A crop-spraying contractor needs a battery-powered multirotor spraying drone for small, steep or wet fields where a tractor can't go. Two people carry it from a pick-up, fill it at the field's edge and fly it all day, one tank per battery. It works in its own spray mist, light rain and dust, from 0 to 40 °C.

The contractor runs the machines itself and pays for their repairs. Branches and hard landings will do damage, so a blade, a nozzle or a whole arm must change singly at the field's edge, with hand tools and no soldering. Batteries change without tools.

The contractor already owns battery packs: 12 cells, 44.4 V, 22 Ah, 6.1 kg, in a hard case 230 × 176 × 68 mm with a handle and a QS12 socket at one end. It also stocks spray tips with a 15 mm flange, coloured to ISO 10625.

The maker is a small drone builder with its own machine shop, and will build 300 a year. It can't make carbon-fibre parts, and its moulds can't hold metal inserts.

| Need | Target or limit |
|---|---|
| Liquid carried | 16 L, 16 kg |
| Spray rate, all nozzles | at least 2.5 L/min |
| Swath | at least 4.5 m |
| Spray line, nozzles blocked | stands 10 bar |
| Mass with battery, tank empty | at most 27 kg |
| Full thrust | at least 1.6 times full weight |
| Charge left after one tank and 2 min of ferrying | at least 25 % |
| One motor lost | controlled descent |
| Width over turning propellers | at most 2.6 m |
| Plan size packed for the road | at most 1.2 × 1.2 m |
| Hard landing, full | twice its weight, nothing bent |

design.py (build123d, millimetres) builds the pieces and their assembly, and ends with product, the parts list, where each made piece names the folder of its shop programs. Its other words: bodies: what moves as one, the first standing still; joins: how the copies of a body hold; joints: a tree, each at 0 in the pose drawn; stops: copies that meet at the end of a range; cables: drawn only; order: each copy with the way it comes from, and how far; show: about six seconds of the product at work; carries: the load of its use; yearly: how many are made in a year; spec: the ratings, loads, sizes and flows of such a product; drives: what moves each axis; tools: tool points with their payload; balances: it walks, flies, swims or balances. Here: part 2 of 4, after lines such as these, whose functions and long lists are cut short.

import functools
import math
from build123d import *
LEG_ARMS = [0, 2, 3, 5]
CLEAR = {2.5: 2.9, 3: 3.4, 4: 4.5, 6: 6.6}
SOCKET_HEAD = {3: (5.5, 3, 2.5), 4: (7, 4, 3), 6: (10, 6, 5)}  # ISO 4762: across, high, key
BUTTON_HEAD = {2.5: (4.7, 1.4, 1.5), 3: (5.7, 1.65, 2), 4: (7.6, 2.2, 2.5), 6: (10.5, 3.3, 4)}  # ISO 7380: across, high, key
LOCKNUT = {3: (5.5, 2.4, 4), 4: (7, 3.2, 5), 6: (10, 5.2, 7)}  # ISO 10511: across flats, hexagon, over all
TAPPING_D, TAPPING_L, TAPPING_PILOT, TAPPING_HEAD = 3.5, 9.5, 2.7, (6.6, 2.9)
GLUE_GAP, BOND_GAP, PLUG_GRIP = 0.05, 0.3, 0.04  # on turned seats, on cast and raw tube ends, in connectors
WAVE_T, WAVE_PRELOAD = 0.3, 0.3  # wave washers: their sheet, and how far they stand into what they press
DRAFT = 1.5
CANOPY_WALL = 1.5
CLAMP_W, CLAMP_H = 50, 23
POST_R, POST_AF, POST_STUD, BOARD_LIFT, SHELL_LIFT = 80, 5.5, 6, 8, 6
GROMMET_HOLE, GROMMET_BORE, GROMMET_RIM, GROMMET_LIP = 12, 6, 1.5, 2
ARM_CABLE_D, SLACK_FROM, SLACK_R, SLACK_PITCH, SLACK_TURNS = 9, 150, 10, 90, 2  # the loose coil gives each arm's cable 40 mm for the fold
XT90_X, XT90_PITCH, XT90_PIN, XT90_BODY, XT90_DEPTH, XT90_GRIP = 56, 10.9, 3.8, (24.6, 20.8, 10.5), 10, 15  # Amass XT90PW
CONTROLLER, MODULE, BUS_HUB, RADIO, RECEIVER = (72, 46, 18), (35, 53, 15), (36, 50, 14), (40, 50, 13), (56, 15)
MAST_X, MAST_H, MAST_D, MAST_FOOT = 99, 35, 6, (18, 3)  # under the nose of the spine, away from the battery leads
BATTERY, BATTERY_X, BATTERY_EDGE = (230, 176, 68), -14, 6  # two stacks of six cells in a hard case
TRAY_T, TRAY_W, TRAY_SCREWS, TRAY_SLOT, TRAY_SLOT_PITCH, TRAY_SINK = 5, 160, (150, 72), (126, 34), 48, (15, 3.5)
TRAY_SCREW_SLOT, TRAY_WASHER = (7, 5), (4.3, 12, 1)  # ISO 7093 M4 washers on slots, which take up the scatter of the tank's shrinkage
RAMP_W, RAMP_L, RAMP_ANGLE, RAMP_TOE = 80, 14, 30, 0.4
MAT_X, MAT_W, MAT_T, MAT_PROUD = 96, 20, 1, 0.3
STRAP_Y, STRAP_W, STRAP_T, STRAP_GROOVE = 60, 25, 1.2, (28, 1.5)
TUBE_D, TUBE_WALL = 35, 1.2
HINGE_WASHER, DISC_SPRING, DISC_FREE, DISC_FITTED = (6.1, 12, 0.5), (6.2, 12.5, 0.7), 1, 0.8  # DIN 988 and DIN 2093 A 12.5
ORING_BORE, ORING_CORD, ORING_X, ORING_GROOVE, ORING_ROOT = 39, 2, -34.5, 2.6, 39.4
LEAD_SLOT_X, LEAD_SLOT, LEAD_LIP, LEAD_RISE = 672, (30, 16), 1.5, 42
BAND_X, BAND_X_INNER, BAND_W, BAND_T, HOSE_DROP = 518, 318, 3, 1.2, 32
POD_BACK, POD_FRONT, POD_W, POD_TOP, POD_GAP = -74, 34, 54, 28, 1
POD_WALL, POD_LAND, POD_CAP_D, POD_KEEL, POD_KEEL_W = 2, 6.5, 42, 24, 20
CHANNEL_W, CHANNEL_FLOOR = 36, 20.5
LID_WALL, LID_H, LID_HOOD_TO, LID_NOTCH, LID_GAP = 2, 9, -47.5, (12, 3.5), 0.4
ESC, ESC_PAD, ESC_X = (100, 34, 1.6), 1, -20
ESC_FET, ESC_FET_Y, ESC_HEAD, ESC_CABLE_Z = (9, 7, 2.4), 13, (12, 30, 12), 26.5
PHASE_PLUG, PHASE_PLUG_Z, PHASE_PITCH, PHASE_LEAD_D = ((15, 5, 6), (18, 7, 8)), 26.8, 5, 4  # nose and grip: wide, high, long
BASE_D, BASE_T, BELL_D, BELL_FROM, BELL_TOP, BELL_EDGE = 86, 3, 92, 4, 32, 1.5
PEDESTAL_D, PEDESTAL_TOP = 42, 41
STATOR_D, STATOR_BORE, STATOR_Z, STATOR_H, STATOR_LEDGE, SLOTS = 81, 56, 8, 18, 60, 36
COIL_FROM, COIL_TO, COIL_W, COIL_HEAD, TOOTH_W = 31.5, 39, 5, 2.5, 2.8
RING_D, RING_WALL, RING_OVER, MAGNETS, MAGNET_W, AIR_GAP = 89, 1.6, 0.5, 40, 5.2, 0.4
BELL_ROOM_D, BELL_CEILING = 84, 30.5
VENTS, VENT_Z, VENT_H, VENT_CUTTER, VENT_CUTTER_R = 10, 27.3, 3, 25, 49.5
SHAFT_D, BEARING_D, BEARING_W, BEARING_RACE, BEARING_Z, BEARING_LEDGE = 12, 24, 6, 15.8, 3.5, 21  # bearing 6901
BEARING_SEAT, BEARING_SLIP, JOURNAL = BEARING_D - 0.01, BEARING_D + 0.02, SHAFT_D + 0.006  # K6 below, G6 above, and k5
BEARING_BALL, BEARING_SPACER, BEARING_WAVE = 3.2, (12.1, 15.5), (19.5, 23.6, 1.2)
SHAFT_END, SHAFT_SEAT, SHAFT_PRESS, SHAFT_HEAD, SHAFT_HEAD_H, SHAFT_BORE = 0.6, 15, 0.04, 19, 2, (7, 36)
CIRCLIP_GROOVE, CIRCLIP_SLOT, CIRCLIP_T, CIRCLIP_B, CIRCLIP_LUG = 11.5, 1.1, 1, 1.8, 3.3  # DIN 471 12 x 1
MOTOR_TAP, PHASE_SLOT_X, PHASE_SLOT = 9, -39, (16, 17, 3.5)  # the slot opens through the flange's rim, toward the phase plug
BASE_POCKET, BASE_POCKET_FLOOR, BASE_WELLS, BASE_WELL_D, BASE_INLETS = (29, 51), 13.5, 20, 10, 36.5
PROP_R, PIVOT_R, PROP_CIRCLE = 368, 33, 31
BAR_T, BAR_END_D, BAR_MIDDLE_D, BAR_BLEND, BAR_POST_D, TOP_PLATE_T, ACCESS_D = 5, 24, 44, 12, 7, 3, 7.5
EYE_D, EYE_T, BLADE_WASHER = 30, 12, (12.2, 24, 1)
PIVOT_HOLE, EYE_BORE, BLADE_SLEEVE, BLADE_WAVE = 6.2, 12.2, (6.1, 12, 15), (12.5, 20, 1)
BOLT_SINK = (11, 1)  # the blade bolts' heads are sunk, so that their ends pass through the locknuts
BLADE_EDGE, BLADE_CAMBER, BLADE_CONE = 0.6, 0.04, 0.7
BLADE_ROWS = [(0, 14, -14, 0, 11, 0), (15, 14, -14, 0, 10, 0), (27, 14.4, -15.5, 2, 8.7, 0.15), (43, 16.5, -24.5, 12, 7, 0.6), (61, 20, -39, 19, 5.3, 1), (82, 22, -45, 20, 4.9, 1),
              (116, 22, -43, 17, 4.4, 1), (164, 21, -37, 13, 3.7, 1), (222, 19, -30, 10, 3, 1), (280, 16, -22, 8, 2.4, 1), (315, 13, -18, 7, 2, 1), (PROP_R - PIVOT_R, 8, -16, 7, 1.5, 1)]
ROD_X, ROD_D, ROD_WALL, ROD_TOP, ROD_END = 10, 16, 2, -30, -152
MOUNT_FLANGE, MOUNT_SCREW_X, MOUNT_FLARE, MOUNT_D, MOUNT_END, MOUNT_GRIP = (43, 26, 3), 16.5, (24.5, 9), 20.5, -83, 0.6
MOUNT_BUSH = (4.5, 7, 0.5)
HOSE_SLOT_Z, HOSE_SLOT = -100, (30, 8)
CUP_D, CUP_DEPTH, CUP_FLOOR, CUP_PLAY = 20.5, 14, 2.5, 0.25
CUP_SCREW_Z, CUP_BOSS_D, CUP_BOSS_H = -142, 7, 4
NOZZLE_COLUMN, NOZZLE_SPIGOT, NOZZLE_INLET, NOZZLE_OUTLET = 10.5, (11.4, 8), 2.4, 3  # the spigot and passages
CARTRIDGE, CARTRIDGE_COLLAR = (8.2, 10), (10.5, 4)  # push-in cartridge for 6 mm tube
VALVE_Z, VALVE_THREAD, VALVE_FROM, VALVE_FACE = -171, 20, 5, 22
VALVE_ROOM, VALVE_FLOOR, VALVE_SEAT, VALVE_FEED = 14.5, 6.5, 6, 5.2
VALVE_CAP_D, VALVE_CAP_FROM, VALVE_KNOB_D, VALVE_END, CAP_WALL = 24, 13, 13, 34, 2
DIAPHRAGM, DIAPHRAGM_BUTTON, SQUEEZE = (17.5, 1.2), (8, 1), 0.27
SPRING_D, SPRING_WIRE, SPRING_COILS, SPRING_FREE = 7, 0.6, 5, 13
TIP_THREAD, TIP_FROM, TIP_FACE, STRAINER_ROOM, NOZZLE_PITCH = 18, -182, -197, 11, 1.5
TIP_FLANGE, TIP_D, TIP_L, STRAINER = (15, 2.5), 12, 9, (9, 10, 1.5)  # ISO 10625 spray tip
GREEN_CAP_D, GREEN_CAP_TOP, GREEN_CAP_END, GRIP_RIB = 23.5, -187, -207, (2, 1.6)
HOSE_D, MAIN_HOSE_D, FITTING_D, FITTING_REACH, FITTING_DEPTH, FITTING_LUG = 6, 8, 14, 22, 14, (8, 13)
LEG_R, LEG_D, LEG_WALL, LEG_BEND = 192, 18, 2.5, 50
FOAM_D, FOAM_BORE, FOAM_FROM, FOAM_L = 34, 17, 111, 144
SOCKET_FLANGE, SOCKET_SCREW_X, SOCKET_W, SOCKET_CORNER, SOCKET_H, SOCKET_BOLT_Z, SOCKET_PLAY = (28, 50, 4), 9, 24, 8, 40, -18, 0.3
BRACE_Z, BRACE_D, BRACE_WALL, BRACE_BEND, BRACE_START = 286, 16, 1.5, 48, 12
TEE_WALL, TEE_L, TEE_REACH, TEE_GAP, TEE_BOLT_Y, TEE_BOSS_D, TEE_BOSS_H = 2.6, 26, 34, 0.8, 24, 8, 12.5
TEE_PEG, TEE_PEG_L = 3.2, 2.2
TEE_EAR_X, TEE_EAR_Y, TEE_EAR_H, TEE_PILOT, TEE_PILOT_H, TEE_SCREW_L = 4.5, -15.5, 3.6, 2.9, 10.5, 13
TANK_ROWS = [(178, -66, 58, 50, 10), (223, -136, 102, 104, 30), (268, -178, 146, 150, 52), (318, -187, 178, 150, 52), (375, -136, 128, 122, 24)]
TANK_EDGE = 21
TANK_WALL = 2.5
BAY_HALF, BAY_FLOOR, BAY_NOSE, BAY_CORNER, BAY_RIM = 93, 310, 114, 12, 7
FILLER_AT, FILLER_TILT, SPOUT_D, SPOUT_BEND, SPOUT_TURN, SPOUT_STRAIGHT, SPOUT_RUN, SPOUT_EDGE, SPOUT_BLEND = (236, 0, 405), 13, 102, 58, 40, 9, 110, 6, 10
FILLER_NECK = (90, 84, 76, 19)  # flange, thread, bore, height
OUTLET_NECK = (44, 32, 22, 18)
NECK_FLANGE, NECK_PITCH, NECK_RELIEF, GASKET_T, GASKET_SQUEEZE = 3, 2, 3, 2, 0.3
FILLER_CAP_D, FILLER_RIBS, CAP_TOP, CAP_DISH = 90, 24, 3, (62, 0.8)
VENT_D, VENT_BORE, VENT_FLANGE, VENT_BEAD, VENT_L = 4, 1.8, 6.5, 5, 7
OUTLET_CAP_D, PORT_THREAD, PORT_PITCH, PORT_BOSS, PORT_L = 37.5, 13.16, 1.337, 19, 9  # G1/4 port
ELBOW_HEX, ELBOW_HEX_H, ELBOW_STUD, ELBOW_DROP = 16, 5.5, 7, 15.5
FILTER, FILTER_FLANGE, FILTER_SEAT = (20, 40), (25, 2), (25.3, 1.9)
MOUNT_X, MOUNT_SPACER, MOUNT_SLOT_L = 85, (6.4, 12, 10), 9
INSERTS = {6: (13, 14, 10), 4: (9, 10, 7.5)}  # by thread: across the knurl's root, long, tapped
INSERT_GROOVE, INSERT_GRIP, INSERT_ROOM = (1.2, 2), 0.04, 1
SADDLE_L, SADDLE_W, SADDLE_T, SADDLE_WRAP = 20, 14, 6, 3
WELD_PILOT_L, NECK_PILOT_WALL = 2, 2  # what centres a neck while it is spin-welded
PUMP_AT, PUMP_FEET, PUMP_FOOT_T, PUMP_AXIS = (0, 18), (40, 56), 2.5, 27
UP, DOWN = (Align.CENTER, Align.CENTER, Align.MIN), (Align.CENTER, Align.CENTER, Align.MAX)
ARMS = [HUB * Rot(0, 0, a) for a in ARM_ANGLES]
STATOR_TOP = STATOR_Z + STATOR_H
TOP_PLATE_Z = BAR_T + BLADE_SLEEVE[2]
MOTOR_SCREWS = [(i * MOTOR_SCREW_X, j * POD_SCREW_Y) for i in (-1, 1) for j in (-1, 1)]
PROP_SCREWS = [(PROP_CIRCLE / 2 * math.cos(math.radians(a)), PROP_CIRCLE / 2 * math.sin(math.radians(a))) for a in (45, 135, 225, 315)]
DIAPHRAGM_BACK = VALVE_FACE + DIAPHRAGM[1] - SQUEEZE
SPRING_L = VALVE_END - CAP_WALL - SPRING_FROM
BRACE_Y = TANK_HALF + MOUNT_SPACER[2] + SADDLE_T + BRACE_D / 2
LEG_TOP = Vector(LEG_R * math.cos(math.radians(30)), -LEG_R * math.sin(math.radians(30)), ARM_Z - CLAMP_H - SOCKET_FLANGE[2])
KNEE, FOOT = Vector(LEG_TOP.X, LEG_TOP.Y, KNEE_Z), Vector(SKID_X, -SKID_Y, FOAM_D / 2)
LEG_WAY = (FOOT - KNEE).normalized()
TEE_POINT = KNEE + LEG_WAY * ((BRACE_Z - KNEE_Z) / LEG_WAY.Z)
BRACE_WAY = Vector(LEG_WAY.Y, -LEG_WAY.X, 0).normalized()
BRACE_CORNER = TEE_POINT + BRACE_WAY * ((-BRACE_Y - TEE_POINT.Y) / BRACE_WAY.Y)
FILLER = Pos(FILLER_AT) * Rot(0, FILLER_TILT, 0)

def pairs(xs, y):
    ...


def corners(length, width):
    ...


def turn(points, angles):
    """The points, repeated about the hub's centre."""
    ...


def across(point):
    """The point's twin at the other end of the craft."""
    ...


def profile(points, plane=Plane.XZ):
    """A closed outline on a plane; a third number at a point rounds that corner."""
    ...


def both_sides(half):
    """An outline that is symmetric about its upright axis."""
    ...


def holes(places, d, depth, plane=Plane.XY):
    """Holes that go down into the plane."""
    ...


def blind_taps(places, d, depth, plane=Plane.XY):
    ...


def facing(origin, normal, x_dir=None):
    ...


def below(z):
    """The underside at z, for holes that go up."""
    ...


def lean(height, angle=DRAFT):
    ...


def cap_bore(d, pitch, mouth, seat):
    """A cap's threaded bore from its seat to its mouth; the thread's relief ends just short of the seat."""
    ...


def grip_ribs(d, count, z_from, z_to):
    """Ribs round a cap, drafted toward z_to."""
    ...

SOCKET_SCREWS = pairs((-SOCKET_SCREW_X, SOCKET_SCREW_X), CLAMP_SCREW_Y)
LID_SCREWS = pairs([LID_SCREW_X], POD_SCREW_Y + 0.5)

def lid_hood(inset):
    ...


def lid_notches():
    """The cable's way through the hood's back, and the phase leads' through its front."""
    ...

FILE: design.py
def make_pod_lid():
    """Covers the phase plug, and lifts off past the bell; air reaches the speed controller round the motor's foot."""
    with BuildPart() as lid:
        with BuildSketch(Plane.XY.offset(POD_TOP)):
            add(profile(both_sides([(POD_W / 2, POD_BACK - LID_WALL - 0.5, 2), (POD_W / 2, -BASE_D / 2 + 3)]), Plane.XY).rotate(Axis.Z, -90))
            Circle(BELL_D / 2 + LID_GAP, mode=Mode.SUBTRACT)
        extrude(amount=LID_WALL, dir=(0, 0, 1))
        add(lid_hood(0))
        add(lid_hood(LID_WALL), mode=Mode.SUBTRACT)
        add(lid_notches(), mode=Mode.SUBTRACT)
        with BuildSketch(Plane.XY.offset(POD_TOP)):
            with Locations(*pairs([POD_BACK - LID_WALL / 2 - 0.3], (POD_W / 2 + LID_NOTCH[0] / 2 - 2) / 2)):
                Rectangle(LID_WALL + 0.4, POD_W / 2 - LID_NOTCH[0] / 2 - 2)
        extrude(amount=CHANNEL_FLOOR - POD_TOP - 1, taper=DRAFT)
        holes(LID_SCREWS, CLEAR[3], LID_WALL, Plane.XY.offset(POD_TOP + LID_WALL))
    return lid.part


# Motors

BASE_OUTSIDE = [(BASE_D / 2 - 0.5, 0), (BASE_D / 2, 0.5), (BASE_D / 2, BASE_T), (STATOR_LEDGE / 2, BASE_T), (STATOR_LEDGE / 2, STATOR_Z), ((STATOR_BORE - GLUE_GAP) / 2, STATOR_Z),
                ((STATOR_BORE - GLUE_GAP) / 2, STATOR_TOP - 0.5), ((STATOR_BORE - GLUE_GAP) / 2 - 0.5, STATOR_TOP)]
WAVE_SEAT = STATOR_TOP - BEARING_W - BEARING_WAVE[2]
BASE_INSIDE = [(BEARING_SLIP / 2 + 0.4, STATOR_TOP), (BEARING_SLIP / 2, STATOR_TOP - 0.4), (BEARING_SLIP / 2, WAVE_SEAT), (BEARING_LEDGE / 2, WAVE_SEAT),
               (BEARING_LEDGE / 2, BEARING_Z + BEARING_W), (BEARING_SEAT / 2, BEARING_Z + BEARING_W), (BEARING_SEAT / 2, 0.4), (BEARING_SEAT / 2 + 0.4, 0)]
BASE_WELL_PLACES = turn([(BASE_WELLS, 0)], (-18, 18, 90, 162, 198, 270))
BASE_INLET_PLACES = turn(turn([(BASE_INLETS, 0)], range(50, 131, 20)), (0, 180))


def phase_slot():
    with BuildSketch() as slot:
        with Locations((PHASE_SLOT_X, 0)):
            RectangleRounded(*PHASE_SLOT)
    return slot.sketch


def make_motor_base():
    """Air comes in through the flange, under the windings, and through the wells."""
    with BuildPart() as base:
        revolve(profile(BASE_OUTSIDE + BASE_INSIDE), Axis.Z)
        blind_taps(MOTOR_SCREWS, 4, MOTOR_TAP, below(0))
        extrude(phase_slot(), BASE_T, mode=Mode.SUBTRACT)
        with BuildSketch(Plane.XY.offset(STATOR_TOP)):
            Circle(BASE_POCKET[1] / 2)
            Circle(BASE_POCKET[0] / 2, mode=Mode.SUBTRACT)
        extrude(amount=BASE_POCKET_FLOOR - STATOR_TOP, mode=Mode.SUBTRACT)
        holes(BASE_WELL_PLACES + BASE_INLET_PLACES, BASE_WELL_D, STATOR_TOP, Plane.XY.offset(STATOR_TOP))
    return base.part


BELL_OUTSIDE = [(BELL_D / 2 - 0.4, BELL_FROM), (BELL_D / 2, BELL_FROM + 0.4), (BELL_D / 2, BELL_TOP - BELL_EDGE), (BELL_D / 2 - BELL_EDGE, BELL_TOP), (PEDESTAL_D / 2 + 2, BELL_TOP),
                (PEDESTAL_D / 2, BELL_TOP + 2), (PEDESTAL_D / 2, PEDESTAL_TOP - 0.5), (PEDESTAL_D / 2 - 0.5, PEDESTAL_TOP)]
BELL_INSIDE = [(SHAFT_SEAT / 2 + 0.5, PEDESTAL_TOP), (SHAFT_SEAT / 2, PEDESTAL_TOP - 0.5), (SHAFT_SEAT / 2, BELL_CEILING), (BELL_ROOM_D / 2, BELL_CEILING), (BELL_ROOM_D / 2, STATOR_TOP + RING_OVER),
               ((RING_D + GLUE_GAP) / 2, STATOR_TOP + RING_OVER), ((RING_D + GLUE_GAP) / 2, BELL_FROM + 0.4), ((RING_D + GLUE_GAP) / 2 + 0.4, BELL_FROM)]


def make_motor_bell():
    """The webs between the slots under its rim fling out the air that has passed the windings; the top stays shut against rain."""
    with BuildPart() as bell:
        revolve(profile(BELL_OUTSIDE + BELL_INSIDE), Axis.Z)
        holes(PROP_SCREWS, 4, PEDESTAL_TOP - BELL_CEILING, Plane.XY.offset(PEDESTAL_TOP))
        with BuildSketch(Plane.XY.offset(VENT_Z)):
            with PolarLocations(VENT_CUTTER_R, VENTS):
                Circle(VENT_CUTTER / 2)
        extrude(amount=VENT_H, mode=Mode.SUBTRACT)
    return bell.part


SHAFT_OUTSIDE = [(JOURNAL / 2 - 0.4, SHAFT_END), (JOURNAL / 2, SHAFT_END + 0.4), (JOURNAL / 2, STATOR_TOP), ((SHAFT_SEAT + SHAFT_PRESS) / 2 - 0.4, STATOR_TOP), ((SHAFT_SEAT + SHAFT_PRESS) / 2, STATOR_TOP + 1),
                 ((SHAFT_SEAT + SHAFT_PRESS) / 2, PEDESTAL_TOP), (SHAFT_HEAD / 2 - 0.03, PEDESTAL_TOP), (SHAFT_HEAD / 2 - 0.03, PEDESTAL_TOP + SHAFT_HEAD_H - 0.5), (SHAFT_HEAD / 2 - 0.53, PEDESTAL_TOP + SHAFT_HEAD_H)]


def make_motor_shaft():
    with BuildPart() as shaft:
        revolve(profile([(0, SHAFT_END), *SHAFT_OUTSIDE, (0, PEDESTAL_TOP + SHAFT_HEAD_H)]), Axis.Z)
        groove = [(CIRCLIP_GROOVE / 2, BEARING_Z), (SHAFT_D, BEARING_Z), (SHAFT_D, BEARING_Z - CIRCLIP_SLOT), (CIRCLIP_GROOVE / 2, BEARING_Z - CIRCLIP_SLOT)]
        revolve(profile(groove), Axis.Z, mode=Mode.SUBTRACT)
        holes([(0, 0)], *SHAFT_BORE, below(SHAFT_END))
    return shaft.part


# Propellers. Each bolt clamps plate, sleeve and bar metal to metal; the blade swings on the sleeve, and a wave washer sets its friction.
# Blades are weighed into pairs within 0.2 g; each bell and each finished propeller is balanced on a mandrel.

PIVOTS = [(PIVOT_R, 0), (-PIVOT_R, 0)]
BAR_POSTS = pairs([0], PROP_CIRCLE / 2)


def hub_outline():
    with BuildSketch() as outline:
        SlotCenterToCenter(2 * PIVOT_R, BAR_END_D)
        Circle(BAR_MIDDLE_D / 2)
        fillet([v for v in outline.vertices() if 1 < abs(v.X) < BAR_MIDDLE_D / 2], BAR_BLEND)
    return outline.sketch


def make_hub_bar():
    with BuildPart() as bar:
        extrude(hub_outline(), BAR_T)
        with Locations(*BAR_POSTS):
            Cylinder(BAR_POST_D / 2, TOP_PLATE_Z, align=UP)
        top = Plane.XY.offset(BAR_T)
        holes([(0, 0)], SHAFT_HEAD, BAR_T, top)
        holes(PROP_SCREWS, CLEAR[4], BAR_T, top)
        holes(PIVOTS, PIVOT_HOLE, BAR_T, top)
    return bar.part


def make_hub_plate():
    with BuildPart() as plate:
        extrude(hub_outline(), TOP_PLATE_T)
        top = Plane.XY.offset(TOP_PLATE_T)
        holes(PROP_SCREWS, ACCESS_D, TOP_PLATE_T, top)
        holes(PIVOTS, *BOLT_SINK, top)
        holes(PIVOTS, PIVOT_HOLE, TOP_PLATE_T, top)
    return plate.part


def blade_section(row, count=9):
    """Points of the middle line from leading to trailing edge, each with the half thickness there."""
    x, lead, trail, pitch, thick, foil = row
    section = []
    for k in range(count):
        t = (1 - math.sin(1.2 * (1 - 2 * k / (count - 1))) / math.sin(1.2)) / 2
        y = lead + (trail - lead) * t
        aerofoil = 2.6 * math.sqrt(t) * (1 - t)
        oval = (4 * t * (1 - t)) ** 0.4
        z = lean(y, pitch) + foil * (lean(x, BLADE_CONE) + BLADE_CAMBER * (lead - trail) * 4 * t * (1 - t))
        section.append((Vector(x, y, z), BLADE_EDGE / 2 + (thick - BLADE_EDGE) / 2 * (foil * aerofoil + (1 - foil) * oval)))
    return section


def blade_wire(row):
    section = blade_section(row)
    upper, lower = ([p + Vector(0, 0, s * half) for p, half in section] for s in (1, -1))
    steps = list(range(len(section)))
    return Wire([Edge.make_spline(upper, parameters=steps), Edge.make_line(upper[-1], lower[-1]), Edge.make_spline(lower, parameters=steps), Edge.make_line(lower[0], upper[0])])


@functools.cache
def make_anticlockwise_blade():
    with BuildPart() as blade:
        loft([Face(blade_wire(row)) for row in BLADE_ROWS])
        rim = EYE_D / 2 - lean(EYE_T / 2, 2)
        revolve(profile([(0, -EYE_T / 2), (rim, -EYE_T / 2), (EYE_D / 2, 0), (rim, EYE_T / 2), (0, EYE_T / 2)], Plane.XZ.rotated((0, 0, 180))), Axis.Z)
        Cylinder(EYE_BORE / 2, 2 * EYE_T, mode=Mode.SUBTRACT)
    return blade.part


def make_clockwise_blade():
    with BuildPart() as blade:
        add(mirror(make_anticlockwise_blade(), Plane.XZ, mode=Mode.PRIVATE))
    return blade.part


# Drop rods and nozzles


def make_rod_mount():
    length, width, thick = MOUNT_FLANGE
    with BuildPart() as mount:
        with BuildSketch(Plane.XY.offset(-POD_KEEL)):
            RectangleRounded(length, width, 8)
        extrude(amount=-thick)
        top = -POD_KEEL - thick
        revolve(profile([(0, top), (MOUNT_FLARE[0] / 2, top), (MOUNT_D / 2 + 0.5, top - MOUNT_FLARE[1]), (MOUNT_D / 2, MOUNT_END), (0, MOUNT_END)]), Axis.Z)
        holes([(0, 0)], ROD_D - MOUNT_GRIP, ROD_TOP - MOUNT_END, below(MOUNT_END))
        holes([(s * MOUNT_SCREW_X, 0) for s in (-1, 1)], MOUNT_BUSH[0], thick, Plane.XY.offset(-POD_KEEL))
    return mount.part


CUP_SCREW = Pos(0, CUP_D / 2 + CUP_BOSS_H, CUP_SCREW_Z) * Rot(-90, 0, 0)


def make_drop_rod():
    with BuildPart() as rod:
        with BuildSketch(Plane.XY.offset(ROD_END)):
            Circle(ROD_D / 2)
            Circle(ROD_D / 2 - ROD_WALL, mode=Mode.SUBTRACT)
        extrude(amount=ROD_TOP - ROD_END)
        with BuildSketch(Plane.YZ):
            with Locations((0, HOSE_SLOT_Z)):
                SlotOverall(*HOSE_SLOT, rotation=90)
        extrude(amount=-ROD_D, mode=Mode.SUBTRACT)
        holes([(0, 0)], CLEAR[3], CUP_D / 2, Plane(CUP_SCREW))
    return rod.part


CARTRIDGE_FLOOR = ROD_END + NOZZLE_SPIGOT[1] - CARTRIDGE[1]
VALVE = Pos(0, 0, VALVE_Z) * Rot(0, 90, 0)


def nozzle_outside():
    top, floor = ROD_END + CUP_DEPTH, ROD_END - CUP_FLOOR
    with BuildPart() as body:
        revolve(profile([(0, top), (CUP_D / 2, top), (CUP_D / 2, floor), (NOZZLE_COLUMN / 2, floor - 2), (NOZZLE_COLUMN / 2, TIP_FROM + 2), (TIP_THREAD / 2, TIP_FROM - 1),
                         (TIP_THREAD / 2, TIP_FACE), (0, TIP_FACE)], Plane.XZ.rotated((0, 0, 180))), Axis.Z)
        stub = [(0, 0), (NOZZLE_COLUMN / 2 - 0.5, 0), (VALVE_THREAD / 2 - 1.5, VALVE_FROM - 1.5), (VALVE_THREAD / 2, VALVE_FROM), (VALVE_THREAD / 2, VALVE_FACE), (0, VALVE_FACE)]
        revolve(VALVE * profile(stub), Axis((0, 0, VALVE_Z), (1, 0, 0)))
        with Locations(CUP_SCREW):
            Cone(CUP_BOSS_D / 2 + lean(CUP_BOSS_H + 2), CUP_BOSS_D / 2, CUP_BOSS_H + 2, align=DOWN)
    return body.part


def nozzle_cores():
    """The inlet from above, the drip valve's room from the side, the outlet from below."""
    top, (spigot, tall), feed = ROD_END + CUP_DEPTH, NOZZLE_SPIGOT, VALVE_Z + VALVE_FEED
    with BuildPart() as inlet:
        cup = (ROD_D + CUP_PLAY) / 2
        revolve(profile([(0, top), (cup + lean(CUP_DEPTH, 0.5), top), (cup, ROD_END), (spigot / 2 + lean(tall, 1), ROD_END), (spigot / 2, ROD_END + tall),
                         (CARTRIDGE[0] / 2 + lean(CARTRIDGE[1], 0.5), ROD_END + tall), (CARTRIDGE[0] / 2, CARTRIDGE_FLOOR), (NOZZLE_INLET / 2 + 0.2, CARTRIDGE_FLOOR),
                         (NOZZLE_INLET / 2 - 0.05, feed - NOZZLE_INLET / 2 - 0.2), (0, feed - NOZZLE_INLET / 2 - 0.2)]), Axis.Z)
    with BuildPart() as valve:
        depth = lean(VALVE_FACE - VALVE_FLOOR)
        room = [(0, 0), (NOZZLE_OUTLET / 2 - 0.2, 0), (NOZZLE_OUTLET / 2, VALVE_FACE), (VALVE_SEAT / 2 - depth, VALVE_FACE), (VALVE_SEAT / 2, VALVE_FLOOR), (VALVE_ROOM / 2 - depth, VALVE_FLOOR),
                (VALVE_ROOM / 2, VALVE_FACE), (VALVE_ROOM / 2, VALVE_FACE + 1), (0, VALVE_FACE + 1)]
        revolve(VALVE * profile(room), Axis((0, 0, VALVE_Z), (1, 0, 0)))
        with Locations(Plane.YZ * Pos(0, feed, 0)):
            Cone(NOZZLE_INLET / 2 - 0.2, NOZZLE_INLET / 2, VALVE_FLOOR, align=UP)
    with BuildPart() as outlet:
        ceiling = TIP_FACE + STRAINER[1] + 2
        revolve(profile([(0, TIP_FACE), (STRAINER_ROOM / 2, TIP_FACE), (STRAINER_ROOM / 2 - 0.2, ceiling), (NOZZLE_OUTLET / 2 + 0.2, ceiling + 3), (NOZZLE_OUTLET / 2, VALVE_Z + NOZZLE_OUTLET / 2),
                         (0, VALVE_Z + NOZZLE_OUTLET / 2)]), Axis.Z)
    return inlet.part, valve.part, outlet.part


def make_nozzle_body():
    with BuildPart() as body:
        add(nozzle_outside())
        for core in nozzle_cores():
            add(core, mode=Mode.SUBTRACT)
        holes([(0, 0)], 3, CUP_BOSS_H + CUP_D / 2 - ROD_D / 2 + 1, Plane(CUP_SCREW))
    return body.part


def make_valve_cap():
    """z runs along the valve."""
    back, knob, well = DIAPHRAGM_BACK + CAP_WALL, VALVE_KNOB_D / 2, VALVE_KNOB_D / 2 - CAP_WALL
    with BuildPart() as cap:
        revolve(profile([(VALVE_CAP_D / 2, VALVE_CAP_FROM), (VALVE_CAP_D / 2 - lean(back - VALVE_CAP_FROM), back, 1), (knob, back), (knob - lean(VALVE_END - back), VALVE_END, 1),
                         (0.6, VALVE_END), (0.6, VALVE_END - CAP_WALL), (well - 0.3, VALVE_END - CAP_WALL), (well, DIAPHRAGM_BACK + 0.8), (VALVE_ROOM / 2, DIAPHRAGM_BACK),
                         *cap_bore(VALVE_THREAD, NOZZLE_PITCH, VALVE_CAP_FROM, DIAPHRAGM_BACK)]), Axis.Z)
        add(grip_ribs(VALVE_CAP_D, 8, VALVE_CAP_FROM, back - 2))
    return cap.part


def make_diaphragm():
    with BuildPart() as diaphragm:
        Cylinder(DIAPHRAGM[0] / 2, DIAPHRAGM[1], align=UP)
        Cylinder(DIAPHRAGM_BUTTON[0] / 2, DIAPHRAGM[1] + DIAPHRAGM_BUTTON[1], align=UP)
        Cylinder(SPRING_D / 2 - SPRING_WIRE - 0.2, DIAPHRAGM[1] + 3 * DIAPHRAGM_BUTTON[1], align=UP)
    return diaphragm.part


def make_valve_spring():
    return ring(SPRING_D - 2 * SPRING_WIRE, SPRING_D, SPRING_L)


TIP_SEAT = TIP_FACE - STRAINER[2] - TIP_FLANGE[1]


def make_nozzle_cap():
    with BuildPart() as cap:
        waist = GREEN_CAP_D / 2 - lean(GREEN_CAP_TOP - TIP_SEAT)
        revolve(profile([(GREEN_CAP_D / 2, GREEN_CAP_TOP), (waist, TIP_SEAT), (TIP_D / 2 + 2.2, GREEN_CAP_END), (TIP_D / 2 + 0.1, GREEN_CAP_END),
                         (TIP_D / 2 + 0.2, TIP_SEAT), *cap_bore(TIP_THREAD, NOZZLE_PITCH, GREEN_CAP_TOP, TIP_SEAT)]), Axis.Z)
        add(grip_ribs(GREEN_CAP_D, 8, GREEN_CAP_TOP, TIP_SEAT + 0.5))
    return cap.part


# Skids

SKID_PATH = [LEG_TOP, KNEE, FOOT, across(FOOT), across(KNEE), across(LEG_TOP)]
BRACE_PATH = [TEE_POINT + BRACE_WAY * BRACE_START, BRACE_CORNER, across(BRACE_CORNER), across(TEE_POINT + BRACE_WAY * BRACE_START)]
LEG_SOCKETS = [ARMS[k] * Pos(LEG_R, 0, -CLAMP_H) for k in LEG_ARMS]
SKID_HOLES = [LEG_SOCKETS[k] * Pos(0, LEG_D / 2, SOCKET_BOLT_Z) * Rot(-90, 0, 0) for k in (2, 3)]
NEAR_TEES = [Plane(origin=p, x_dir=leg, z_dir=leg.cross(way)).location for p, leg, way in ((TEE_POINT, -LEG_WAY, BRACE_WAY), (across(TEE_POINT), across(LEG_WAY), across(BRACE_WAY)))]
PEG_HOLES = [tee * Pos(0, 0, LEG_D / 2) for tee in NEAR_TEES]
BRACE_HOLES = [tee * Pos(0, TEE_BOLT_Y, BRACE_D / 2) for tee in NEAR_TEES]
TANK_BOLTS = [Pos(s * MOUNT_X, -BRACE_Y - BRACE_D / 2, BRACE_Z) * Rot(90, 0, 0) for s in (-1, 1)]


def bent_tube(points, radius, d, wall):
    with BuildPart() as tube:
        with BuildLine() as path:
            FilletPolyline(*points, radius=radius)
        with BuildSketch(facing(points[0], points[1] - points[0])):
            Circle(d / 2)
            Circle(d / 2 - wall, mode=Mode.SUBTRACT)
        sweep(path=path.wire())
    return tube.part


def make_skid():
    with BuildPart() as skid:
        add(bent_tube(SKID_PATH, LEG_BEND, LEG_D, LEG_WALL))
        for d, places in ((4, SKID_HOLES), (3, PEG_HOLES)):
            for hole in places:
                holes([(0, 0, 1)], CLEAR[d], LEG_D + 2, Plane(hole))
    return skid.part


def tank_bolt_slots():
    """They lie under the tank brackets, and take up the scatter of the tank's shrinkage."""
    with BuildSketch(*map(Plane, TANK_BOLTS)) as slots:
        SlotOverall(MOUNT_SLOT_L, CLEAR[6])
    return slots.sketch


def make_brace():
    with BuildPart() as brace:
        add(bent_tube(BRACE_PATH, BRACE_BEND, BRACE_D, BRACE_WALL))
        for hole in BRACE_HOLES:
            holes([(0, 0, 1)], CLEAR[3], BRACE_D + 2, Plane(hole))
        extrude(tank_bolt_slots(), BRACE_D + 1, both=True, mode=Mode.SUBTRACT)
    return brace.part


def make_foam_sleeve():
    return ring(FOAM_BORE, FOAM_D, FOAM_L)


def make_leg_socket():
    length, width, thick = SOCKET_FLANGE
    with BuildPart() as socket:
        with BuildSketch():
            RectangleRounded(length, width, 3)
        extrude(amount=-thick)
        with BuildSketch():
            RectangleRounded(SOCKET_W, SOCKET_W, SOCKET_CORNER)
        extrude(amount=-SOCKET_H)
        holes([(0, 0)], LEG_D + SOCKET_PLAY, SOCKET_H - thick, below(-SOCKET_H))
        chamfer(socket.faces().sort_by(Axis.Z)[0].inner_wires()[0].edges(), 0.5)
        holes(SOCKET_SCREWS, CLEAR[3], thick)
        holes([(0, SOCKET_BOLT_Z)], CLEAR[4], SOCKET_W, Plane.XZ.offset(SOCKET_W / 2))
    return socket.part


def tee_bores():
    with BuildPart() as bores:
        Cylinder(LEG_D / 2, 2 * TEE_L, rotation=(0, 90, 0))
        with Locations(Pos(0, BRACE_START - 0.5, 0) * Rot(-90, 0, 0)):
            Cylinder(BRACE_D / 2, TEE_REACH, align=UP)
    return bores.part


def make_tee_half():
    """The leg runs along x, the brace along y; two halves face each other across z = 0, and each screws into the other's boss. A peg in the leg carries the tank."""
    with BuildPart() as half:
        Cylinder(LEG_D / 2 + TEE_WALL, TEE_L, rotation=(0, 90, 0))
        Cylinder(BRACE_D / 2 + TEE_WALL, TEE_REACH, rotation=(-90, 0, 0), align=UP)
        with BuildSketch():
            with Locations((0, TEE_EAR_Y + TEE_BOSS_D / 2)):
                RectangleRounded(2 * TEE_EAR_X + TEE_BOSS_D + 1, 2 * TEE_BOSS_D + 1, TEE_BOSS_D / 2)
        extrude(amount=TEE_EAR_H, taper=2)
        for place, height in (((0, TEE_BOLT_Y), TEE_BOSS_H), ((-TEE_EAR_X, TEE_EAR_Y), TEE_PILOT_H)):
            with Locations(place):
                Cone(TEE_BOSS_D / 2 + 0.3, TEE_BOSS_D / 2 - 0.1, height, align=UP)
        add(tee_bores(), mode=Mode.SUBTRACT)
        split(bisect_by=Plane.XY.offset(TEE_GAP / 2))
        for place, d in (((0, TEE_BOLT_Y), CLEAR[3]), ((TEE_EAR_X, TEE_EAR_Y), TAPPING_D + 0.5), ((-TEE_EAR_X, TEE_EAR_Y), TEE_PILOT)):
            holes([place], d, TEE_BOSS_H, Plane.XY.offset(TEE_BOSS_H))
        with Locations((0, 0, LEG_D / 2 - TEE_PEG_L)):
            Cone(TEE_PEG / 2 - 0.1, TEE_PEG / 2, TEE_PEG_L + 1, align=UP)
        ends = [(s * TEE_L / 2, 0, 0) for s in (-1, 1)] + [(0, TEE_REACH, 0)]
        for end in ends:
            split(bisect_by=facing(end, Vector(end).normalized() + Vector(0, 0, lean(1, 2))), keep=Keep.BOTTOM)
    return half.part


# Tank


def tank_core():
    """The flat facets that the tank's skin lies round."""
    rings = []
    for z, tail, nose, half, corner in TANK_ROWS:
        points = [(nose, half - corner), (nose - corner, half), (tail + corner, half), (tail, half - corner)]
        rings.append([(x, y, z) for x, y in points + [(x, -y) for x, y in reversed(points)]])
    facets = [[low[k - 1], low[k], high[k], high[k - 1]] for low, high in zip(rings, rings[1:]) for k in range(8)]
    return Solid(Shell([Face(Wire.make_polygon(points)) for points in [rings[0][::-1], *facets, rings[-1]]])).clean()


def spout_path():
    with BuildLine(Plane.XZ) as path:
        neck = PolarLine((FILLER_AT[0], FILLER_AT[2]), SPOUT_STRAIGHT, -90 - FILLER_TILT)
        elbow = JernArc(neck @ 1, neck % 1, SPOUT_BEND, -SPOUT_TURN)
        PolarLine(elbow @ 1, SPOUT_RUN, -90 - FILLER_TILT - SPOUT_TURN)
    return path.wire()


def tank_spout(inset=0):
    with BuildPart() as spout:
        with BuildSketch(Plane(FILLER * Rot(0, 0, 180))):
            Circle(SPOUT_D / 2 - inset)
        sweep(path=spout_path())
        if inset:
            with Locations(FILLER):
                Cylinder(SPOUT_D / 2, inset, align=DOWN, mode=Mode.SUBTRACT)
        fillet(spout.faces().filter_by(GeomType.PLANE).sort_by(Axis.Z)[-1].edges(), SPOUT_EDGE - inset)
    return spout.part


@functools.cache
def tank_body(inset=0):
    with BuildPart() as bay:
        with Locations((BAY_NOSE + inset, 0, BAY_FLOOR - inset)):
            Box(500, 2 * (BAY_HALF + inset), 200, align=(Align.MAX, Align.CENTER, Align.MIN))
        fillet(bay.edges(), BAY_CORNER + inset)
    with BuildPart() as body:
        add(tank_core())
        offset(amount=TANK_EDGE - inset, kind=Kind.ARC)
        add(tank_spout(inset))
        fillet(body.edges(Select.NEW), SPOUT_BLEND + inset)
        add(bay.part, mode=Mode.SUBTRACT)
        fillet(body.edges(Select.NEW), BAY_RIM - inset)
    return body.part


def insert_outside(d):
    """A blind insert from its face down; it is pressed in hot, and the tank's plastic flows into its knurl and groove."""
    (across, length, _), (deep, wide) = INSERTS[d], INSERT_GROOVE
    r, middle = across / 2, -length / 2
    return [(0, 0), (r, 0), (r, middle + wide / 2), (r - deep, middle + wide / 2), (r - deep, middle - wide / 2), (r, middle - wide / 2), (r, -length), (0, -length)]


def insert_room(d):
    with BuildPart() as room:
        Cylinder((INSERTS[d][0] - INSERT_GRIP) / 2, INSERTS[d][1] + INSERT_ROOM, align=DOWN)
    return room.part


def insert_boss(d):
    """The wall closes over the socket, so no liquid reaches the insert."""
    r, length = INSERTS[d][0] / 2 + TANK_WALL, INSERTS[d][1] + INSERT_ROOM + TANK_WALL
    with BuildPart() as boss:
        revolve(profile([(0, -1), (r + 1.5, -1), (r, -1.6 * TANK_WALL, TANK_WALL), (r - 0.3, -length, TANK_WALL), (0, -length)]), Axis.Z)
    return boss.part


def make_tank():
    with BuildPart() as tank:
        add(tank_body())
        add(tank_body(TANK_WALL), mode=Mode.SUBTRACT)
        add([place * insert_boss(d) for place, d in TANK_INSERTS])
        add([place * insert_room(d) for place, d in TANK_INSERTS], mode=Mode.SUBTRACT)
        for place, d in TANK_HOLES:
            holes([(0, 0)], d, TANK_WALL + 1, Plane(place))
    return tank.part


def tank_facet(low, high):
    """The tank's skin over the middle of two points of its core; x runs down the slope, z outward."""
    low, high = Vector(low), Vector(high)
    down = (low - high).normalized()
    out = Vector(-down.X * -down.Z, -down.Y * -down.Z, -(down.X**2 + down.Y**2)).normalized()
    return Plane(origin=(low + high) / 2 + out * TANK_EDGE, x_dir=down, z_dir=out).location


PUMP = tank_facet(*[(row[2], 0, row[0]) for row in (TANK_ROWS[0], TANK_ROWS[2])]) * Pos(PUMP_AT)
METER_FACET = tank_facet(*[(0, row[3], row[0]) for row in TANK_ROWS[:2]])


def neck_outside(flange, thread, bore, height):
    root = thread / 2 - 0.65 * NECK_PITCH
    return [(flange / 2, 0), (flange / 2, NECK_FLANGE), (root, NECK_FLANGE), (root, NECK_FLANGE + NECK_RELIEF), (thread / 2, NECK_FLANGE + NECK_RELIEF), (thread / 2, height - 1), (thread / 2 - 1, height)]

def tank_neck(flange, thread, bore, height, mouth):
    with BuildPart() as neck:
        pilot = bore / 2 + NECK_PILOT_WALL
        revolve(profile([(bore / 2, -WELD_PILOT_L), (pilot, -WELD_PILOT_L), (pilot, 0), *neck_outside(flange, thread, bore, height), *mouth]), Axis.Z)
    return neck.part


FILLER_MOUTH = [(FILLER_NECK[2] / 2, FILLER_NECK[3])]
FILTER_Z = OUTLET_NECK[3] - FILTER_SEAT[1]
OUTLET_MOUTH = [(FILTER_SEAT[0] / 2, OUTLET_NECK[3]), (FILTER_SEAT[0] / 2, FILTER_Z), (OUTLET_NECK[2] / 2, FILTER_Z)]


def make_filler_neck():
    return tank_neck(*FILLER_NECK, FILLER_MOUTH)


def make_outlet_neck():
    return tank_neck(*OUTLET_NECK, OUTLET_MOUTH)


# Wider than the crests of their caps' threads, the gaskets stay in the caps
def make_filler_gasket():
    return ring(FILLER_NECK[2] - 4, FILLER_NECK[1] - 1, GASKET_T)


def make_outlet_gasket():
    return ring(FILTER[0] - 2, OUTLET_NECK[1] - 1, GASKET_T)


CAP_RIM = NECK_FLANGE + 1
FILLER_CEILING = FILLER_NECK[3] + GASKET_T - GASKET_SQUEEZE
OUTLET_CEILING = OUTLET_NECK[3] + GASKET_T - GASKET_SQUEEZE
PORT_FACE = OUTLET_CEILING + PORT_L


def make_filler_cap():
    top, dish = FILLER_CEILING + CAP_TOP, CAP_DISH[0] / 2
    with BuildPart() as cap:
        revolve(profile([(FILLER_CAP_D / 2, CAP_RIM), (FILLER_CAP_D / 2 - lean(top - CAP_RIM), top, 2), (dish + 2, top), (dish, top - CAP_DISH[1]), (VENT_D / 2, top - CAP_DISH[1]),
                         (VENT_D / 2, FILLER_CEILING), *cap_bore(FILLER_NECK[1], NECK_PITCH, CAP_RIM, FILLER_CEILING)]), Axis.Z)
        add(grip_ribs(FILLER_CAP_D, FILLER_RIBS, CAP_RIM, top - 3))
    return cap.part


def make_outlet_cap():
    top = OUTLET_CEILING + CAP_TOP
    with BuildPart() as cap:
        revolve(profile([(OUTLET_CAP_D / 2, CAP_RIM), (OUTLET_CAP_D / 2 - lean(top - CAP_RIM), top, 2), (PORT_BOSS / 2 + 0.2, top), (PORT_BOSS / 2, PORT_FACE),
                         (PORT_THREAD / 2, PORT_FACE), (PORT_THREAD / 2, OUTLET_CEILING), *cap_bore(OUTLET_NECK[1], NECK_PITCH, CAP_RIM, OUTLET_CEILING)]), Axis.Z)
        add(grip_ribs(OUTLET_CAP_D, 12, CAP_RIM, top - 3))
    return cap.part


def saddle_section():
    with BuildSketch() as section:
        Rectangle(SADDLE_W, SADDLE_T + SADDLE_WRAP, align=(Align.CENTER, Align.MIN))
        with Locations((0, SADDLE_T + BRACE_D / 2)):
            Circle(BRACE_D / 2, mode=Mode.SUBTRACT)
    return section.sketch


def make_tank_bracket():
    with BuildPart() as bracket:
        extrude(Plane.YZ * saddle_section(), SADDLE_L / 2, both=True)
        holes([(0, 0)], CLEAR[6], BRACE_D, below(0))
    return bracket.part


TRAY_HOLES = corners(*TRAY_SCREWS)
RAMP_END = -BATTERY[0] / 2 - RAMP_L


def tray_outline():
    with BuildSketch() as outline:
        RectangleRounded(BATTERY[0], TRAY_W, 4)
        Rectangle(-RAMP_END, RAMP_W, align=(Align.MAX, Align.CENTER))
        fillet([v for v in outline.vertices() if abs(v.Y) < RAMP_W / 2 + 1 and RAMP_END + 1 < v.X < 0], 4)
    return outline.sketch


def tray_screw_slots():
    """They point at the tray's middle, the way that the tank shrinks."""
    with BuildSketch() as slots:
        with Locations(*[Pos(x, y) * Rot(0, 0, math.degrees(math.atan2(y, x))) for x, y in TRAY_HOLES]):
            SlotOverall(*TRAY_SCREW_SLOT)
    return slots.sketch


def make_battery_tray():
    """Lies on the bay's floor over both straps; the pack slides on up the ramp at its tail."""
    with BuildPart() as tray:
        extrude(tray_outline(), TRAY_T)
        with BuildSketch():
            with GridLocations(0, TRAY_SLOT_PITCH, 1, 3):
                SlotOverall(*TRAY_SLOT)
        extrude(amount=TRAY_T, mode=Mode.SUBTRACT)
        split(bisect_by=Plane(Pos(RAMP_END, 0, RAMP_TOE) * Rot(0, -RAMP_ANGLE, 0)), keep=Keep.BOTTOM)
        with Locations(*pairs([0], STRAP_Y)):
            Box(BATTERY[0], *STRAP_GROOVE, align=UP, mode=Mode.SUBTRACT)
        with Locations((-MAT_X, 0, TRAY_T), (MAT_X, 0, TRAY_T)):
            Box(MAT_W, TRAY_W, MAT_T - MAT_PROUD, align=DOWN, mode=Mode.SUBTRACT)
        extrude(tray_screw_slots(), TRAY_T, mode=Mode.SUBTRACT)
        holes(TRAY_HOLES, *TRAY_SINK, Plane.XY.offset(TRAY_T))
    return tray.part


# Standard parts and bought units


def ring(bore, outside, height):
    with BuildPart() as part:
        Cylinder(outside / 2, height, align=UP)
        Cylinder(bore / 2, height, align=UP, mode=Mode.SUBTRACT)
    return part.part


def hexagon(across_flats, z=0):
    with BuildSketch(Plane.XY.offset(z)) as sketch:
        RegularPolygon(across_flats / 2, 6, major_radius=False)
    return sketch.sketch


@functools.cache
def socket_screw(d, length):
    head, high, key = SOCKET_HEAD[d]
    with BuildPart() as screw:
        Cylinder(head / 2, high, align=UP)
        Cylinder(d / 2, length, align=DOWN)
        extrude(hexagon(key, high), -0.55 * high, mode=Mode.SUBTRACT)
    return screw.part


@functools.cache
def button_screw(d, length):
    head, high, key = BUTTON_HEAD[d]
    with BuildPart() as screw:
        revolve(profile([(0, -length), (d / 2, -length), (d / 2, 0), (head / 2, 0), (head / 2, 0.25 * high), (0.4 * head, 0.65 * high), (0.22 * head, high), (0, high)]), Axis.Z)
        extrude(hexagon(key, high), -0.6 * high, mode=Mode.SUBTRACT)
    return screw.part


@functools.cache
def tapping_screw(length=TAPPING_L):
    head, high = TAPPING_HEAD
    with BuildPart() as screw:
        revolve(profile([(0, -length), (0.35, -length), (TAPPING_D / 2, 2.8 - length), (TAPPING_D / 2, 0), (head / 2, 0), (head / 2, 0.6 * high), (0.34 * head, high), (0, high)]), Axis.Z)
        with Locations(*[Pos(0, 0, high) * Rot(0, 0, a) for a in (0, 90)]):
            Box(0.55 * head, 0.8, 0.5 * high, align=DOWN, mode=Mode.SUBTRACT)
    return screw.part


@functools.cache
def locknut(d):
    flats, high, whole = LOCKNUT[d]
    with BuildPart() as nut:
        extrude(hexagon(flats), high)
        Cylinder(0.47 * flats, whole, align=UP)
        Cylinder(d / 2, whole, align=UP, mode=Mode.SUBTRACT)
    return nut.part


def standoff(length, stud):
    with BuildPart() as post:
        extrude(hexagon(POST_AF), length)
        if stud:
            Cylinder(3 / 2, stud, align=DOWN)
        holes([(0, 0)], 3, min(length - 1, 10) if stud else length, Plane.XY.offset(length))
    return post.part


def make_insert(d):
    with BuildPart() as insert:
        revolve(profile(insert_outside(d)), Axis.Z)
        holes([(0, 0)], d, INSERTS[d][2])
    return insert.part


def make_pin(d, length):
    with BuildPart() as pin:
        Cylinder(d / 2, length, align=UP)
        chamfer(pin.edges().filter_by(GeomType.CIRCLE), 0.4)
    return pin.part


def make_disc_spring():
    """At its free height, wide side up."""
    bore, outside, thick = DISC_SPRING
    with BuildPart() as disc:
        revolve(profile([(bore / 2, 0), (outside / 2, DISC_FREE - thick), (outside / 2, DISC_FREE), (bore / 2, thick)]), Axis.Z)
    return disc.part


def make_wave_washer(bore, outside, fitted):
    """Three waves."""
    wave, angles = (fitted + WAVE_PRELOAD - WAVE_T) / 2, [math.radians(a) for a in range(0, 360, 15)]
    rims = [Edge.make_spline([(d / 2 * math.cos(a), d / 2 * math.sin(a), wave + wave * math.cos(3 * a)) for a in angles], periodic=True) for d in (bore, outside)]
    with BuildPart() as washer:
        extrude(Face.make_surface_from_curves(*rims), WAVE_T, dir=(0, 0, 1))
    return washer.part


def make_o_ring():
    with BuildPart() as o_ring:
        Torus((ORING_BORE + ORING_CORD) / 2, ORING_CORD / 2)
    return o_ring.part


def ball_track(play=0):
    """The room that a bearing's balls sweep."""
    with BuildPart() as track:
        with Locations((0, 0, BEARING_W / 2)):
            Torus((SHAFT_D + BEARING_D) / 4, BEARING_BALL / 2 + play)
    return track.part


def make_bearing_outer_ring():
    """With balls and seals."""
    with BuildPart() as outer:
        add(ring(BEARING_RACE + 0.2, BEARING_D, BEARING_W))
        add(ball_track())
    return outer.part


def make_bearing_inner_ring():
    with BuildPart() as inner:
        add(ring(SHAFT_D, BEARING_RACE, BEARING_W))
        add(ball_track(0.02), mode=Mode.SUBTRACT)
    return inner.part


def make_circlip():
    inner = CIRCLIP_GROOVE / 2
    with BuildPart() as clip:
        with BuildSketch():
            with Locations((0, 0.2 * CIRCLIP_B)):
                Circle(inner + 0.8 * CIRCLIP_B)
            Rectangle(3 * CIRCLIP_LUG, inner + CIRCLIP_LUG, align=(Align.CENTER, Align.MAX))
            Circle(inner + CIRCLIP_LUG, mode=Mode.INTERSECT)
            Circle(inner, mode=Mode.SUBTRACT)
            Rectangle(CIRCLIP_LUG, 2 * inner, align=(Align.CENTER, Align.MAX), mode=Mode.SUBTRACT)
            with Locations((-CIRCLIP_LUG, -inner - 0.9), (CIRCLIP_LUG, -inner - 0.9)):
                Circle(0.85, mode=Mode.SUBTRACT)
        extrude(amount=CIRCLIP_T)
    return clip.part


def make_stator_core():
    with BuildPart() as core:
        with BuildSketch(Plane.XY.offset(STATOR_Z)):
            Circle(COIL_FROM)
            with PolarLocations(COIL_FROM, SLOTS):
                Rectangle(2 * (COIL_TO - COIL_FROM), TOOTH_W)
            with PolarLocations((COIL_TO + STATOR_D / 2) / 2, SLOTS):
                Rectangle(STATOR_D / 2 - COIL_TO, COIL_W)
            Circle(STATOR_D / 2, mode=Mode.INTERSECT)
            Circle(STATOR_BORE / 2, mode=Mode.SUBTRACT)
        extrude(amount=STATOR_H)
    return core.part


def make_windings():
    """A coil round each tooth, and the ring of wire that links them."""
    with BuildPart() as coils:
        with PolarLocations((COIL_FROM + COIL_TO) / 2, SLOTS):
            with Locations((0, 0, STATOR_Z + STATOR_H / 2)):
                Box(COIL_TO - COIL_FROM, COIL_W, STATOR_H + 2 * COIL_HEAD)
                Box(COIL_TO - COIL_FROM, TOOTH_W, STATOR_H, mode=Mode.SUBTRACT)
        add(Pos(0, 0, STATOR_Z - COIL_HEAD) * ring(2 * COIL_FROM + 4, 2 * COIL_TO - 4, 1.5))
    return coils.part


def make_magnet_ring():
    bore = STATOR_D / 2 + AIR_GAP
    with BuildPart() as magnets:
        with BuildSketch(Plane.XY.offset(STATOR_Z - RING_OVER)):
            Circle(RING_D / 2)
            Circle(RING_D / 2 - RING_WALL, mode=Mode.SUBTRACT)
            with PolarLocations(bore, MAGNETS):
                Rectangle(RING_D / 2 - RING_WALL / 2 - bore, MAGNET_W, align=(Align.MIN, Align.CENTER))
        extrude(amount=STATOR_H + 2 * RING_OVER)
    return magnets.part


def keyed_section(width, height, grow=0):
    """A flat plug's section, with two corners cut off at one end so that it goes in one way only."""
    x, y, key = width / 2 + grow, height / 2 + grow, height / 3
    return profile([(-x, -y), (x - key, -y), (x, key - y), (x, y - key), (x - key, y), (-x, y)], Plane.XY)


def make_keyed_plug(nose, grip):
    with BuildPart() as plug:
        extrude(keyed_section(*nose[:2], PLUG_GRIP / 2), -nose[2])
        extrude(keyed_section(*grip[:2]), grip[2])
    return plug.part


PHASE_SOCKET = Plane.YZ.offset(ESC_HEAD[0] - ESC[0] / 2).location * Pos(0, PHASE_PLUG_Z - CHANNEL_FLOOR)


def make_speed_controller():
    """The potted head holds the capacitors, the cable's entry and the phase socket; the phase leads lie between the rows of transistors."""
    length, width, thick = ESC
    with BuildPart() as esc:
        Box(length, width, ESC_PAD + thick, align=UP)
        with Locations((0, 0, ESC_PAD + thick)):
            with GridLocations(1.3 * ESC_FET[0], 2 * ESC_FET_Y, 6, 2):
                Box(*ESC_FET, align=UP)
        with Locations(((ESC_HEAD[0] - length) / 2, 0, 0)):
            Box(*ESC_HEAD, align=UP)
        extrude(PHASE_SOCKET * keyed_section(*PHASE_PLUG[0][:2]), -PHASE_PLUG[0][2], mode=Mode.SUBTRACT)
    return esc.part


LEAD_EXIT = Pos(0, 0, TUBE_D / 2) * Rot(0, 90 - LEAD_RISE, 0)


def make_tube_grommet():
    """Shuts the slot, and grips the cable in a slanted sleeve."""
    length, width = LEAD_SLOT
    with BuildPart() as grommet:
        with BuildSketch():
            SlotOverall(length + 2 * LEAD_LIP, width + 2 * LEAD_LIP)
        extrude(amount=TUBE_D)
        add(Plane.YZ.offset(-length) * ring(TUBE_D - 2 * TUBE_WALL - 2, TUBE_D + 2, 2 * length), mode=Mode.INTERSECT)
        with Locations(LEAD_EXIT):
            Cylinder(ARM_CABLE_D / 2 + LEAD_LIP, width)
            Cylinder(ARM_CABLE_D / 2, length, mode=Mode.SUBTRACT)
        with BuildPart(mode=Mode.SUBTRACT):
            add(Plane.YZ.offset(-length) * ring(TUBE_D - 2 * TUBE_WALL, TUBE_D, 2 * length))
            with BuildSketch():
                SlotOverall(length, width)
            extrude(amount=TUBE_D, mode=Mode.SUBTRACT)
    return grommet.part


def make_grommet(cable_d, hole, panel=CANOPY_WALL):
    with BuildPart() as grommet:
        bore, neck, lip, under = cable_d / 2, hole / 2, hole / 2 + GROMMET_RIM, -panel - GROMMET_LIP
        revolve(profile([(bore, GROMMET_LIP), (lip, GROMMET_LIP, 0.8), (lip, 0), (neck, 0), (neck, -panel), (lip, -panel), (lip, under, 0.8), (bore, under)]), Axis.Z)
    return grommet.part


def band_loop(grow):
    arm, hose = TUBE_D / 2 + grow, HOSE_D / 2 + grow
    slant = math.asin((arm - hose) / HOSE_DROP)
    out, down = math.cos(slant), math.sin(slant)
    with BuildSketch(Plane.YZ) as loop:
        with BuildLine():
            ThreePointArc((arm * out, -arm * down), (0, arm), (-arm * out, -arm * down))
            Line((-arm * out, -arm * down), (-hose * out, -HOSE_DROP - hose * down))
            ThreePointArc((-hose * out, -HOSE_DROP - hose * down), (0, -HOSE_DROP - hose), (hose * out, -HOSE_DROP - hose * down))
            Line((hose * out, -HOSE_DROP - hose * down), (arm * out, -arm * down))
        make_face()
    return loop.sketch


def make_hose_band():
    with BuildPart() as band:
        extrude(band_loop(BAND_T), BAND_W / 2, both=True)
        extrude(band_loop(0), BAND_W, both=True, mode=Mode.SUBTRACT)
    return band.part


def push_in_port(d, reach=FITTING_REACH):
    """One socket of a push-in fitting, along z, with its release collar."""
    body = FITTING_D / 2 - (MAIN_HOSE_D - d) / 4
    return [(0, 0), (body - 1.5, 0), (body - 1.5, reach - 16), (body, reach - 14), (body, reach - 3), (d / 2 + 1, reach - 3), (d / 2 + 1, reach - 1.4), (body - 0.5, reach - 1.4), (body - 0.5, reach), (0, reach)]


def push_in_fitting(ports, reach=FITTING_REACH, lug=False):
    """ports: the direction in the x-y plane and the hose of each socket."""
    places = [(Rot(0, 0, angle) * Rot(0, 90, 0), d) for angle, d in ports]
    with BuildPart() as fitting:
        for place, d in places:
            revolve(place * profile(push_in_port(d, reach)), Plane(place).location.z_axis)
        if lug:
            Box(FITTING_D - 2, FITTING_D - 2, FITTING_D - 2)
            Cylinder(FITTING_LUG[0] / 2, FITTING_LUG[1], align=UP)
            holes([(0, 0)], TAPPING_PILOT, TAPPING_L - CANOPY_WALL + 0.6, Plane.XY.offset(FITTING_LUG[1]))
        for place, d in places:
            holes([(0, 0, reach)], d, FITTING_DEPTH, Plane(place))
            holes([(0, 0, reach)], min(d - 2, 5), reach + 1, Plane(place))
    return fitting.part


def make_elbow():
    with BuildPart() as elbow:
        extrude(hexagon(ELBOW_HEX), ELBOW_HEX_H)
        Cylinder(PORT_THREAD / 2, ELBOW_STUD, align=DOWN)
        Cylinder(FITTING_D / 2 + 0.5, ELBOW_DROP + FITTING_D / 2 + 0.5, align=UP)
        port = Pos(0, 0, ELBOW_DROP) * Rot(0, 90, 0)
        revolve(port * profile(push_in_port(MAIN_HOSE_D)), port.z_axis)
        holes([(0, 0, FITTING_REACH)], MAIN_HOSE_D, FITTING_DEPTH, Plane(port))
        holes([(0, 0, FITTING_REACH)], MAIN_HOSE_D - 2.4, FITTING_REACH, Plane(port))
        holes([(0, 0)], MAIN_HOSE_D - 2, ELBOW_STUD + ELBOW_DROP + 3, below(-ELBOW_STUD))
    return elbow.part


def basket(d, length, flange, thick, slots):
    """A slotted filter cup; its flange lies under z = 0."""
    with BuildPart() as cup:
        Cylinder(flange / 2, thick, align=DOWN)
        Cylinder(d / 2, length, align=UP)
        holes([(0, 0)], d - 2, length + thick - 1, below(-thick))
        with PolarLocations(d / 2, slots):
            with Locations((0, 0, 0.6 * length)):
                Box(3, 1, 0.55 * length, mode=Mode.SUBTRACT)
    return cup.part


def make_vent():
    """A duckbill that lets air in and no liquid out; the cap's ceiling is at z = 0."""
    wall = CAP_TOP - CAP_DISH[1]
    with BuildPart() as vent:
        revolve(profile([(VENT_BORE / 2, CAP_TOP), (VENT_FLANGE / 2, CAP_TOP), (VENT_FLANGE / 2, wall), (VENT_D / 2, wall), (VENT_D / 2, 0), (VENT_BEAD / 2, 0), (VENT_D / 2, -1.5),
                         (0.8, -VENT_L), (0, -VENT_L), (0, 0.5 - VENT_L), (VENT_BORE / 2, -1.5)]), Axis.Z)
    return vent.part


def make_cartridge():
    bore, depth = CARTRIDGE
    with BuildPart() as cartridge:
        revolve(profile([(2, -depth), ((bore + PLUG_GRIP) / 2, -depth), ((bore + PLUG_GRIP) / 2 + lean(depth, 0.5), 0), (CARTRIDGE_COLLAR[0] / 2, 0), (CARTRIDGE_COLLAR[0] / 2, CARTRIDGE_COLLAR[1]),
                         (HOSE_D / 2, CARTRIDGE_COLLAR[1]), (HOSE_D / 2, 2 - depth), (2, 2 - depth)]), Axis.Z)
    return cartridge.part


def make_mount_bush():
    """Its flange sinks into the rubber until its shank stops on the pod."""
    (d, flange, thick), length = MOUNT_BUSH, MOUNT_FLANGE[2]
    with BuildPart() as bush:
        Cylinder(d / 2, length, align=DOWN)
        Cylinder(flange / 2, thick, align=DOWN)
        holes([(0, 0)], 3.2, length)
    return bush.part


def make_spray_tip():
    with BuildPart() as tip:
        revolve(profile([(0, -TIP_L), (TIP_D / 2, -TIP_L, 2), (TIP_D / 2, 0), (TIP_FLANGE[0] / 2, 0), (TIP_FLANGE[0] / 2, TIP_FLANGE[1]), (2.5, TIP_FLANGE[1]), (2.5, 4 - TIP_L), (0.4, 1.2 - TIP_L), (0, 1.2 - TIP_L)]), Axis.Z)
        extrude(profile([(-0.8, -TIP_L), (0.8, -TIP_L), (0, 2.4 - TIP_L)]), TIP_D, both=True, mode=Mode.SUBTRACT)
    return tip.part


def case(length, width, height, ports=0):
    """A closed electronic unit, with sockets at both ends."""
    with BuildPart() as unit:
        with BuildSketch():
            RectangleRounded(length, width, 4)
        extrude(amount=height)
        chamfer(unit.faces().sort_by(Axis.Z)[-1].edges(), 1.2)
        if ports:
            with Locations((0, 0, height / 2)):
                with GridLocations(length, (width - 10) / ports, 2, ports):
                    Box(4, (width - 10) / ports - 2, 5, mode=Mode.SUBTRACT)
    return unit.part


def make_receiver():
    with BuildPart() as puck:
        revolve(profile([(0, 0), (RECEIVER[0] / 2, 0), (RECEIVER[0] / 2, RECEIVER[1], 7), (0, RECEIVER[1])]), Axis.Z)
    return puck.part


def make_receiver_mast():
    d, thick = MAST_FOOT
    with BuildPart() as mast:
        Cylinder(MAST_D / 2, MAST_H, align=UP)
        with Locations((0, 0, 0), (0, 0, MAST_H - thick)):
            Cylinder(d / 2, thick, align=UP)
    return mast.part


def plug_nose(grow=0):
    """The keyed section that an XT90 plug and its socket share."""
    half, high = XT90_BODY[1] / 2 - 1.2 + grow, XT90_BODY[2] - 1.2 + grow
    low = XT90_BODY[2] - high
    return profile([(-half, low), (half - 2.5, low), (half, low + 2.5), (half, high - 2.5), (half - 2.5, high), (-half, high)], Plane.YZ)
